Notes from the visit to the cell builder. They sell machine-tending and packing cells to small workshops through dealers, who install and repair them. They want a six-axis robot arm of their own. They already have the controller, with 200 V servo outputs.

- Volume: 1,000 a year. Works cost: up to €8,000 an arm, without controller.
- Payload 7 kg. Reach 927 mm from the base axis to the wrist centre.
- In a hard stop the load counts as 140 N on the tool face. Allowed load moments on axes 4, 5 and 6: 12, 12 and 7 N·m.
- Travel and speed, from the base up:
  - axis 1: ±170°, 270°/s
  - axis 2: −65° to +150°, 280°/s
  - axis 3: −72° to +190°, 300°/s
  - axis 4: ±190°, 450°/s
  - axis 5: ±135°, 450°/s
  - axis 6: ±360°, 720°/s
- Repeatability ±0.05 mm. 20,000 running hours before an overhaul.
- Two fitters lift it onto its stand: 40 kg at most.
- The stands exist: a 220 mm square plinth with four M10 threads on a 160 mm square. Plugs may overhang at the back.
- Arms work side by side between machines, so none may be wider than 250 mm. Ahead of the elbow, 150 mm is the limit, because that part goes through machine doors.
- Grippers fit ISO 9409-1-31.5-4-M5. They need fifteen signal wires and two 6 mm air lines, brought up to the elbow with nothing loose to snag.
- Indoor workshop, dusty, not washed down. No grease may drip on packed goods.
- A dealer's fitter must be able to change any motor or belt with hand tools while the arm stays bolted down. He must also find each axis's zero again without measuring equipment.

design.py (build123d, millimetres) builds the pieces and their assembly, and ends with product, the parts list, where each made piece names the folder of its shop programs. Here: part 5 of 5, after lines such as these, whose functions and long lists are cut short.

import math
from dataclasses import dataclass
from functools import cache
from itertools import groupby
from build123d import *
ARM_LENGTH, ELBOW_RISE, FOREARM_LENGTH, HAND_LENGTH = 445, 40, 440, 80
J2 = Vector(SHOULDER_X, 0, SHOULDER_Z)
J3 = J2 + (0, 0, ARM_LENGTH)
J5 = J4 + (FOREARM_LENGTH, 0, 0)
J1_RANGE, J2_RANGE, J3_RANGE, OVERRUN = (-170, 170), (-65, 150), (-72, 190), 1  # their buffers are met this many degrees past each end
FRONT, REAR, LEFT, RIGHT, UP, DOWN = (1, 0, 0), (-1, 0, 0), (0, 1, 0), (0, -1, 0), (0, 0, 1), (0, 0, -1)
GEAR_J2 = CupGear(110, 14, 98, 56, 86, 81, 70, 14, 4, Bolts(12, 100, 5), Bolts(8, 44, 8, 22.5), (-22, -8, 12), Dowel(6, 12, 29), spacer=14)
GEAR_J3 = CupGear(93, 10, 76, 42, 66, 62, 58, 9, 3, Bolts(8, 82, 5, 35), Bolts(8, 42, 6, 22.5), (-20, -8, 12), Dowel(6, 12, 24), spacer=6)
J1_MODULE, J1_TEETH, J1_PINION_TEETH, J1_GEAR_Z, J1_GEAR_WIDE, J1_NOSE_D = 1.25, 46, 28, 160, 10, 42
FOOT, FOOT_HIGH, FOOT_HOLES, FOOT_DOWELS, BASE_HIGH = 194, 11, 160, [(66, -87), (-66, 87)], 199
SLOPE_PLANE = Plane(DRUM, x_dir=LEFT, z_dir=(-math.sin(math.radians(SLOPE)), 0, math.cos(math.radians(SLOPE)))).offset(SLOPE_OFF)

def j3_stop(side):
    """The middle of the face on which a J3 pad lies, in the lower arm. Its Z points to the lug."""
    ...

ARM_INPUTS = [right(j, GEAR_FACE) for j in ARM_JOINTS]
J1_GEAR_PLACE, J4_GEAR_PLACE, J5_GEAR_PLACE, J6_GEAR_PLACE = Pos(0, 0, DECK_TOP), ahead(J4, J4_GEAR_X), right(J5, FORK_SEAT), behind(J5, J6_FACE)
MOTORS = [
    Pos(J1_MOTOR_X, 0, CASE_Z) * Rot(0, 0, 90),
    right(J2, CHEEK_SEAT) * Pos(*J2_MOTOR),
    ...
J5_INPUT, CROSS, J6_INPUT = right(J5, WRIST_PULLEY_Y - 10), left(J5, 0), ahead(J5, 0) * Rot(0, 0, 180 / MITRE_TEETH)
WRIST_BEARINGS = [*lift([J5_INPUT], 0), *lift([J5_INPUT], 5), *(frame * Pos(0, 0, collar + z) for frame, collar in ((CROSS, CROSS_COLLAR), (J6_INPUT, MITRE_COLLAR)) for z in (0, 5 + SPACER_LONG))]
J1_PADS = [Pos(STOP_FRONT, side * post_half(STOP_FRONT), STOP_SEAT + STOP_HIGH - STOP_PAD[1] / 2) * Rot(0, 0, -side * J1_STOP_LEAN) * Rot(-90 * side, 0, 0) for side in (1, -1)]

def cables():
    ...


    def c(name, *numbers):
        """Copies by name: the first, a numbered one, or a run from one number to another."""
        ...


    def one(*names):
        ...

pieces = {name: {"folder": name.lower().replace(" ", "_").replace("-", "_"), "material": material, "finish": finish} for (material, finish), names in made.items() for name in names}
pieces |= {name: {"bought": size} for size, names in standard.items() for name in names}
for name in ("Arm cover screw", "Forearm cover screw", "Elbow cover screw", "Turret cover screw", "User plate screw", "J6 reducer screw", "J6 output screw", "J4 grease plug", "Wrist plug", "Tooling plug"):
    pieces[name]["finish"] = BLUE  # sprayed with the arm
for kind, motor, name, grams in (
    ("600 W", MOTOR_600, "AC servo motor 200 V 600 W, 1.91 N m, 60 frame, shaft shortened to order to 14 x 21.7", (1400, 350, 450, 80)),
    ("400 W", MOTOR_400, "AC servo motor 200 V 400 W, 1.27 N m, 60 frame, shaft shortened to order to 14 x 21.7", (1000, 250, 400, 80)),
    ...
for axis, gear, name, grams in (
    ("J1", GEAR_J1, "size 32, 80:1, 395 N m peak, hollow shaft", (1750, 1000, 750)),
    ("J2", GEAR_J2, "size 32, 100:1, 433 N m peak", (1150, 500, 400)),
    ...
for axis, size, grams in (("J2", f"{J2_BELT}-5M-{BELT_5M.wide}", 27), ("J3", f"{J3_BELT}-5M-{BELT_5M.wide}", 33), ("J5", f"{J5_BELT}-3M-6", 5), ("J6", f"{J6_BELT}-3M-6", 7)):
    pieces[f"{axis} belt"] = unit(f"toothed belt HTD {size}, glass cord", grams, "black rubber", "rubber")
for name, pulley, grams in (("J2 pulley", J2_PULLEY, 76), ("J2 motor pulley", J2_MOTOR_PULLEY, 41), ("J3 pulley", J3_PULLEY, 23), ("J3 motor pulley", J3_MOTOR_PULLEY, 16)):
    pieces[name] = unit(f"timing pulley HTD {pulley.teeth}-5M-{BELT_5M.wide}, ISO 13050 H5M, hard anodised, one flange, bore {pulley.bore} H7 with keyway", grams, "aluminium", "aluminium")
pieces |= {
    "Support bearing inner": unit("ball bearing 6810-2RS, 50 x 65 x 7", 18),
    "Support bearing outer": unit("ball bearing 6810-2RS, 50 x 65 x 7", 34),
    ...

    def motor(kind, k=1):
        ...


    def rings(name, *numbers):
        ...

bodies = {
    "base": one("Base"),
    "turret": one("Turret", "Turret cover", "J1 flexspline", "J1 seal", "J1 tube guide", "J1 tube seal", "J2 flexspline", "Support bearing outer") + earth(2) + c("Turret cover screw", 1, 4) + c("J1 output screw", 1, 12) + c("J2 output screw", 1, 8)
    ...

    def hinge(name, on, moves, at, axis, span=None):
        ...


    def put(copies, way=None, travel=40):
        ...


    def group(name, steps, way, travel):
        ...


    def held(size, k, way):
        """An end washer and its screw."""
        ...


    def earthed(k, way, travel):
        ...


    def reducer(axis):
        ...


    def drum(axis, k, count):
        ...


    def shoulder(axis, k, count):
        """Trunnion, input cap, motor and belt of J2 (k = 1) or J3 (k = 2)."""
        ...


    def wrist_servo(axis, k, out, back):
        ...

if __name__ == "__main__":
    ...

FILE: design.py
    def mitre_shaft(k, housing, shaft, inward):
        """The cross shaft (k = 1) or J6's input shaft (k = 2) in its housing."""
        # J6's cartridge goes in between two shims, which set the gears' backlash and nip it under the reducer
        screw_way = Plane((CROSS, J6_INPUT)[k - 1]).x_dir
        return [
            put(one(housing)),
            put(rings("Wrist bearing", 2 * k + 2), inward, 35),
            put(c("Outer spacer", k), inward, 30),
            put(c("Inner spacer", k), inward, 30),
            put(rings("Wrist bearing", 2 * k + 1), inward, 20),
            put(c("Small circlip", k + 1), inward, 15),
            *[put(c("Wrist seal", 2), inward, 12)] * (k == 1),
            put(one(shaft), inward, 55),
            put(c("Mitre gear", k), inward, 25),
            put(c("Mitre screw", k), screw_way, 15),
        ]

    def sockets(k, out):
        return [put(c("User socket", k), out, 25), put(c("Jack post", 2 * k - 1, 2 * k), out, 15), put(c("Air port", 2 * k - 1, 2 * k), out, 25)]

    turret = [
        put(one("Turret")),
        *group("J1 guide", [put(one("J1 tube guide")), put(one("J1 tube seal"), UP, 15)], DOWN, 55),
        put(one("Output dowel"), DOWN, 45),
        put(reducer("J1") + one("J1 wave generator"), DOWN, 70),
        put(c("J1 output screw", 1, 12), DOWN, 70),
        put(one("J1 seal"), DOWN, 60),
        put(one("J1 gear"), DOWN, 25),
        put(one("J1 gear circlip"), DOWN, 15),
        *drum("J2", 1, 8),
        put(c("J2 buffer", 1, 2), LEFT, 40),
        *earthed(2, LEFT, 110),
    ]
    j5_input = [
        put(one("J5 plate")),
        put(c("J5 grease plug", 1, 2), RIGHT, 15),
        put(rings("Wrist bearing", 2), LEFT, 20),
        put(rings("Wrist bearing", 1), LEFT, 20),
        put(one("Small circlip"), LEFT, 12),
        put(one("Wrist seal"), LEFT, 12),
        put(one("J5 input shaft"), LEFT, 35),
        put(c("Small key", 1), FRONT, 10),
        put(c("Small key", 2), RIGHT, 15),
        put(one("J5 wave generator"), LEFT, 15),
        *held("Small end", 5, LEFT),
        put(c("Wrist pulley", 1), RIGHT, 15),
        *held("Small end", 3, RIGHT),
    ]
    forearm = [
        put(one("Fork")),
        put(one("Neck dowel"), REAR, 20),
        put(one("Neck"), REAR, 20),
        put(c("Neck screw", 1, 6), REAR, 115),
        put(one("J4 cable tube"), REAR, 100),
        put(one("Small output dowel"), REAR, 15),
        put(one("Tube guide"), REAR, 155),
        *group("J4 reducer", [put(reducer("J4")), put(one("J4 shaft seal"), FRONT, 15)], REAR, 155),
        put(one("J4 ring"), REAR, 155),
        put(c("J4 output screw", 1, 12), REAR, 155),
        put(one("J4 seal"), REAR, 155),
        *group("wrist", [put(one("Wrist housing")), put(c("Small output dowel", 2), RIGHT, 25)], FRONT, 75),
        put(reducer("J5"), RIGHT, 40),
        put(c("J5 output screw", 1, 6), LEFT, 75),
        put(rings("Wrist support", 1), LEFT, 30),
        *group("J5 input", j5_input, RIGHT, 35),
        put(c("J5 reducer screw", 1, 6) + c("J5 plate screw", 1, 3), RIGHT, 25),
        *group("J6 cross", [*mitre_shaft(1, "J6 sleeve", "J6 cross shaft", RIGHT), put(c("Small key", 3), LEFT, 15), put(c("Wrist pulley", 2), LEFT, 15), *held("Small end", 4, LEFT)], LEFT, 50),
        put(c("J6 sleeve screw", 1, 4), LEFT, 25),
        put(one("J6 shim"), FRONT, 20),
        *group("J6 input", [*mitre_shaft(2, "J6 cartridge", "J6 input shaft", REAR), put(c("Inner spacer", 3), FRONT, 25), put(c("Small key", 4), FRONT, 15), put(one("J6 wave generator"), FRONT, 15), *held("Small end", 6, FRONT)], FRONT, 50),
        put(c("J6 shim", 2), FRONT, 25),
        put(reducer("J6"), FRONT, 30),
        put(one("Nose cap"), FRONT, 35),
        put(c("J6 reducer screw", 1, 6), FRONT, 45),
        *group("flange", [put(one("Tool flange")), put(c("Small output dowel", 3), REAR, 12)], FRONT, 20),
        put(c("J6 output screw", 1, 6), FRONT, 25),
        put(c("Wrist plug", 1, 2), UP, 15),
    ]
    panel = [
        put(one("Connector plate")),
        put(c("Standoff", 1, 4), REAR, 30),
        put(one("Encoder board"), FRONT, 15),
        put(c("Board screw", 1, 4), FRONT, 15),
        put(one("Power socket", "Signal socket"), REAR, 30),
        put(c("Power socket screw", 1, 4) + c("Socket screw", 1, 4), REAR, 40),
        *sockets(1, REAR),
    ]
    gear_case = [
        put(one("J1 gear case")),
        put(one("Gear case dowel", "Gear case pin"), UP, 20),
        *group("J1 tube", [put(one("J1 cable tube")), put(one("J1 tube O-ring"), UP, 105)], DOWN, 110),
        put(c("J1 tube washer", 1, 3), DOWN, 15),
        put(c("J1 tube screw", 1, 3), DOWN, 15),
        put(c("Gear case plug", 1, 2) + one("Harness anchor"), DOWN, 15),
        put(c("Anchor screw", 1, 2), DOWN, 30),
    ]
    battery = [put(one("Battery lid")), put(one("Battery holder"), FRONT, 15), put(c("Battery screw", 1, 2), FRONT, 25), put(one("Battery"), FRONT, 20)]
    order = [
        put(one("Base")),
        *group("J1 stop", [put(one("J1 stop")), *(put(c("J1 stop pad", k + 1), Plane(pad).z_dir, 25) for k, pad in enumerate(J1_PADS))], UP, 35),
        put(c("J1 stop screw", 1, 2), UP, 60),
        *group("turret", turret, UP, 60),
        put(c("J1 reducer screw", 1, 12), DOWN, 210),
        *group("gear case", gear_case, DOWN, 250),
        put(c("Gear case screw", 1, 4), DOWN, 200),
        *group("J1 servo", [put(motor("400 W") + one("Rotor 400 W")), put(one("J1 pinion"), UP, 25), *held("End", 1, UP)], DOWN, 180),
        put(c("J1 motor screw", 1, 4), DOWN, 165),
        put(one("Lower arm"), UP, 140),
        *(put(c("J3 stop pad", k), Plane(j3_stop(side)).z_dir, 15) for k, side in ((1, -1), (2, 1))),
        put(c("Tooling plug", 1, 4), RIGHT, 30),
        put(c("Tooling plug", 5, 8), LEFT, 30),
        *shoulder("J2", 1, GEAR_J2.bolts.count),
        put(one("J2 stop"), LEFT, 55),
        put(c("J2 stop screw", 1, 2), LEFT, 30),
        *group("elbow", [put(one("Elbow housing")), *drum("J3", 2, 8), put(c("J4 grease plug", 1, 2), UP, 15)], UP, 120),
        *shoulder("J3", 2, GEAR_J3.bolts.count),
        *group("forearm", forearm, FRONT, 130),
        put(c("J4 reducer screw", 1, 4), REAR, 130),
        *group("J4 servo", [put(motor("J4") + one("Rotor J4")), put(one("J4 wave generator"), FRONT, 50), put(one("J4 circlip"), FRONT, 30)], REAR, 165),
        put(c("J4 motor screw", 1, 4), REAR, 130),
        put(c("Harness anchor", 2), REAR, 30),
        put(c("Anchor screw", 3, 4), REAR, 20),
        put(c("Clamp pad", 1, 2), LEFT, 25),
        *earthed(1, DOWN, 30),
        *earthed(3, LEFT, 30),
        *earthed(4, REAR, 20),
        *earthed(5, RIGHT, 20),
        # The harness is threaded here. The J4 tube leads the wrist's lines into the empty fork, where the split grommet is closed round them and pushed home.
        {"put": one("Neck grommet"), "path": [[40, 0, 0], [0, -70, 0]]},
        *wrist_servo("J5", 1, RIGHT, LEFT),
        *wrist_servo("J6", 2, LEFT, RIGHT),
        *(step for k in (1, 2) for step in group(f"clamp {k}", [put(c("Harness clamp", k)), put(c("Clamp pad", k + 2), RIGHT, 20)], LEFT, 25)),
        put(c("Clamp screw", 1, 4), LEFT, 30),
        {"put": one("Base cable tie", "Elbow cable tie"), "in_place": "tied"},
        *group("user plate", [put(one("User plate")), *sockets(2, UP)], UP, 25),
        put(c("User plate screw", 1, 4), UP, 15),
        *group("panel", panel, REAR, 45),
        put(c("Panel screw", 1, 6), REAR, 15),
        *group("battery", battery, REAR, 30),
        put(c("Battery lid screw", 1, 2), REAR, 15),
        put(one("Bottom plate"), DOWN, 30),
        put(c("Bottom screw", 1, 4), DOWN, 15),
        put(one("Turret cover"), SLOPE_PLANE.z_dir, 15),
        put(c("Turret cover screw", 1, 4), SLOPE_PLANE.z_dir, 15),
        put(one("Elbow cover"), REAR, 20),
        put(c("Elbow cover screw", 1, 4), REAR, 55),
        put(one("Right arm cover", "Forearm cover"), RIGHT, 25),
        put(c("Arm cover screw", 1, 8) + c("Forearm cover screw", 1, 6), RIGHT, 25),
        put(one("Left arm cover") + c("Forearm cover", 2), LEFT, 25),
        put(c("Arm cover screw", 9, 16) + c("Forearm cover screw", 7, 12), LEFT, 25),
    ]

    product = {
        "name": "Six-axis industrial robot arm, 7 kg, 927 mm",
        "yearly": 1000,
        "pieces": pieces,
        "bodies": bodies,
        "joins": [
            # The support bearings' outer rings are pressed into N7 seats; the round dowel is m6 in H7 and shut in
            # A setting tool holds each diamond pin by its flats, and so clocks it as it is pressed in.
            *([pad, "J1 stop-1", "glue"] for pad in c("J1 stop pad", 1, 2)),
            *([buffer, "Turret-1", "glue"] for buffer in c("J2 buffer", 1, 2)),
            *([pad, "Lower arm-1", "glue"] for pad in c("J3 stop pad", 1, 2)),
            ["Neck dowel-1", "Fork-1", "press"],
            *([dowel, "J1 gear case-1", "press"] for dowel in one("Gear case dowel", "Gear case pin")),
            *([dowel, "Lower arm-1", "press"] for dowel in c("Spline dowel", 1, 4)),
            *([dowel, link, "press"] for dowel, link in zip(c("Output dowel", 1, 3) + c("Small output dowel", 1, 3), one("Turret", "Turret", "Elbow housing", "Neck", "Wrist housing", "Tool flange"))),
            ["Battery-1", "Battery holder-1", "clamp"],
            *([pad, seat, "glue"] for pad, seat in zip(c("Clamp pad", 1, 4), one("Lower arm", "Lower arm") + c("Harness clamp", 1, 2))),
            *([tie, bracket, "tie"] for tie, bracket in zip(one("Base cable tie", "Elbow cable tie"), c("Harness anchor", 1, 2))),
            *([liner, seat, "press"] for liner, seat in zip(c("Trunnion liner", 1, 2), c("Trunnion", 1, 2))),
            ["Neck grommet-1", "Fork-1", "press"],
            ["J4 cable tube-1", "Neck-1", "press"],
            ["J1 seal-1", "Turret-1", "press"],
            ["J1 tube guide-1", "Turret-1", "press"],
            ["J1 tube seal-1", "J1 tube guide-1", "press"],
            ["J4 seal-1", "J4 ring-1", "press"],
            ["J4 shaft seal-1", "J4 flexspline-1", "press"],
            ["Support bearing outer-1", "Turret-1", "press"],
            ["Support bearing outer-2", "Elbow housing-1", "press"],
            ["Wrist support outer-1", "Wrist housing-1", "press"],
            *([seal, seat, "press"] for seal, seat in zip(c("Input seal", 1, 2) + c("Wrist seal", 1, 2), one("J2 input cap", "J3 input cap", "J5 plate", "J6 sleeve"))),
            *([standoff, "Connector plate-1", "press"] for standoff in c("Standoff", 1, 4)),
        ],
        # The ranges are the controller's. Buffered stops end J1, J2 and J3 both ways, just past them; the wrist's axes have no hard stop.
        "joints": [
            hinge("J1", "base", "turret", (0, 0, BASE_HIGH), UP, list(J1_RANGE)),
            hinge("J2", "turret", "lower arm", J2, LEFT, list(J2_RANGE)),
            hinge("J3", "lower arm", "elbow", J3, RIGHT, list(J3_RANGE)),
            hinge("J4", "elbow", "forearm", J4_GEAR_PLACE.position, FRONT, [-190, 190]),
            hinge("J5", "forearm", "wrist", J5, RIGHT, [-135, 135]),
            hinge("J6", "wrist", "flange", J6_GEAR_PLACE.position, FRONT, [-360, 360]),
            hinge("J1 input", "base", "J1 input", J1_GEAR_PLACE.position, UP),
            hinge("J1 motor", "base", "J1 motor", MOTORS[0].position, UP),
            hinge("J2 input", "lower arm", "J2 input", ARM_INPUTS[0].position, LEFT),
            hinge("J2 motor", "lower arm", "J2 motor", MOTORS[1].position, LEFT),
            hinge("J3 input", "lower arm", "J3 input", ARM_INPUTS[1].position, RIGHT),
            hinge("J3 motor", "lower arm", "J3 motor", MOTORS[2].position, RIGHT),
            hinge("J4 motor", "elbow", "J4 motor", MOTORS[3].position, FRONT),
            hinge("J5 input", "forearm", "J5 input", J5_INPUT.position, RIGHT),
            hinge("J5 motor", "forearm", "J5 motor", MOTORS[4].position, RIGHT),
            hinge("J6 input", "wrist", "J6 input", WRIST_BEARINGS[4].position, FRONT),
            # The cross shaft's bearings are in the forearm; its turn is counted from the wrist, as the mitre gears see it
            hinge("J6 cross", "wrist", "J6 cross", WRIST_BEARINGS[2].position, LEFT),
            hinge("J6 motor", "forearm", "J6 motor", MOTORS[5].position, LEFT),
        ],

        "couples": [
            *({"follows": f"{axis} {'motor' if axis == 'J4' else 'input'}", "drive": axis, "ratio": ratio, "between": one(f"{axis} wave generator", f"{axis} flexspline"), "unit": True} for axis, ratio in (("J1", -80), ("J2", 100), ("J3", -100), ("J4", -80), ("J5", -80), ("J6", -50))),
            {"follows": "J1 motor", "drive": "J1 input", "ratio": -J1_TEETH / J1_PINION_TEETH, "between": one("J1 pinion", "J1 gear")},
            *({"follows": f"{axis} motor", "drive": f"{axis} input", "between": one(f"{axis} motor pulley", f"{axis} pulley"), "belt": f"{axis} belt-1"} for axis in ("J2", "J3")),
            {"follows": "J5 motor", "drive": "J5 input", "between": one("Wrist motor pulley", "Wrist pulley"), "belt": "J5 belt-1"},
            {"follows": "J6 cross", "drive": "J6 input", "ratio": -1, "between": c("Mitre gear", 1, 2)},
            {"follows": "J6 motor", "drive": "J6 cross", "between": c("Wrist motor pulley", 2) + c("Wrist pulley", 2), "belt": "J6 belt-1"},
        ],
        # Rated: the motor's torque, times the ratio, times 0.75 (0.58 on J4, for its seals and leads); on J6 the reducer's highest mean torque, which is less.
        # Peak: three times the motor's, or the reducer's limit. 7 kg at full stretch, 95 beyond the flange, asks 152 N m of J2 and 61 of J3.
        # At these peaks the belts of J2 and J3 pull 227 and 171 N, of the 268 that they may.
        "drives": [
            {"joint": "J1", "by": one("Stator 400 W", "Rotor 400 W"), "rated": 125, "peak": 375, "speed": 270, "brake": True},
            {"joint": "J2", "by": one("Stator 600 W", "Rotor 600 W"), "rated": 183, "peak": 433, "speed": 280, "brake": True},
            {"joint": "J3", "by": c("Stator 400 W", 2) + c("Rotor 400 W", 2), "rated": 106, "peak": 204, "speed": 300, "brake": True},
            {"joint": "J4", "by": one("Stator J4", "Rotor J4"), "rated": 22, "peak": 56, "speed": 450, "brake": True},
            {"joint": "J5", "by": one("Stator 100 W", "Rotor 100 W"), "rated": 19, "peak": 29, "speed": 450, "brake": True},
            {"joint": "J6", "by": c("Stator 100 W", 2) + c("Rotor 100 W", 2), "rated": 9, "peak": 23, "speed": 720, "brake": True, "with": "J5"},
        ],
        "tools": [{"on": "Tool flange-1", "at": list(J5 + (HAND_LENGTH, 0, 0)), "payload_kg": 7}],
        "cables": cables(),
        "order": order,
        "show": [
            {"move": {"J1": -50, "J2": 40, "J3": -15, "J5": -35}, "seconds": 1.2},
            {"move": {"J2": 58, "J3": -8, "J5": -24, "J6": 90}, "seconds": 0.7},
            {"move": {"J2": 10, "J3": 15, "J5": -95}, "seconds": 0.8},
            {"move": {"J1": 70, "J2": 30, "J3": 10, "J4": 90, "J5": 60, "J6": -180}, "seconds": 1.5},
            {"move": {"J1": 20, "J2": -25, "J3": 40, "J4": -100, "J5": -50, "J6": 200}, "seconds": 1.2},
            {"move": {"J1": 0, "J2": 0, "J3": 0, "J4": 0, "J5": 0, "J6": 0}, "seconds": 1.1},
        ],
        "stands": False,
        "mounted": one("Base"),  # by four M10 bolts, which belong to the bed
        "spec": {
            "grams": 34000,
            "volts": 200,
            "watts": 1000,
            "mates": [["Tool flange-1", "PCD 31.5"], ["Base-1", f"holes {FOOT_HOLES}"]],
            # the payload at 2 g, and the wrist's allowed moments
            "loads": [{"on": "Tool flange-1", "newtons": 140, "way": list(DOWN)}, {"joint": "J4", "newton_metres": 12}, {"joint": "J5", "newton_metres": 12}, {"joint": "J6", "newton_metres": 7}],
        },
    }
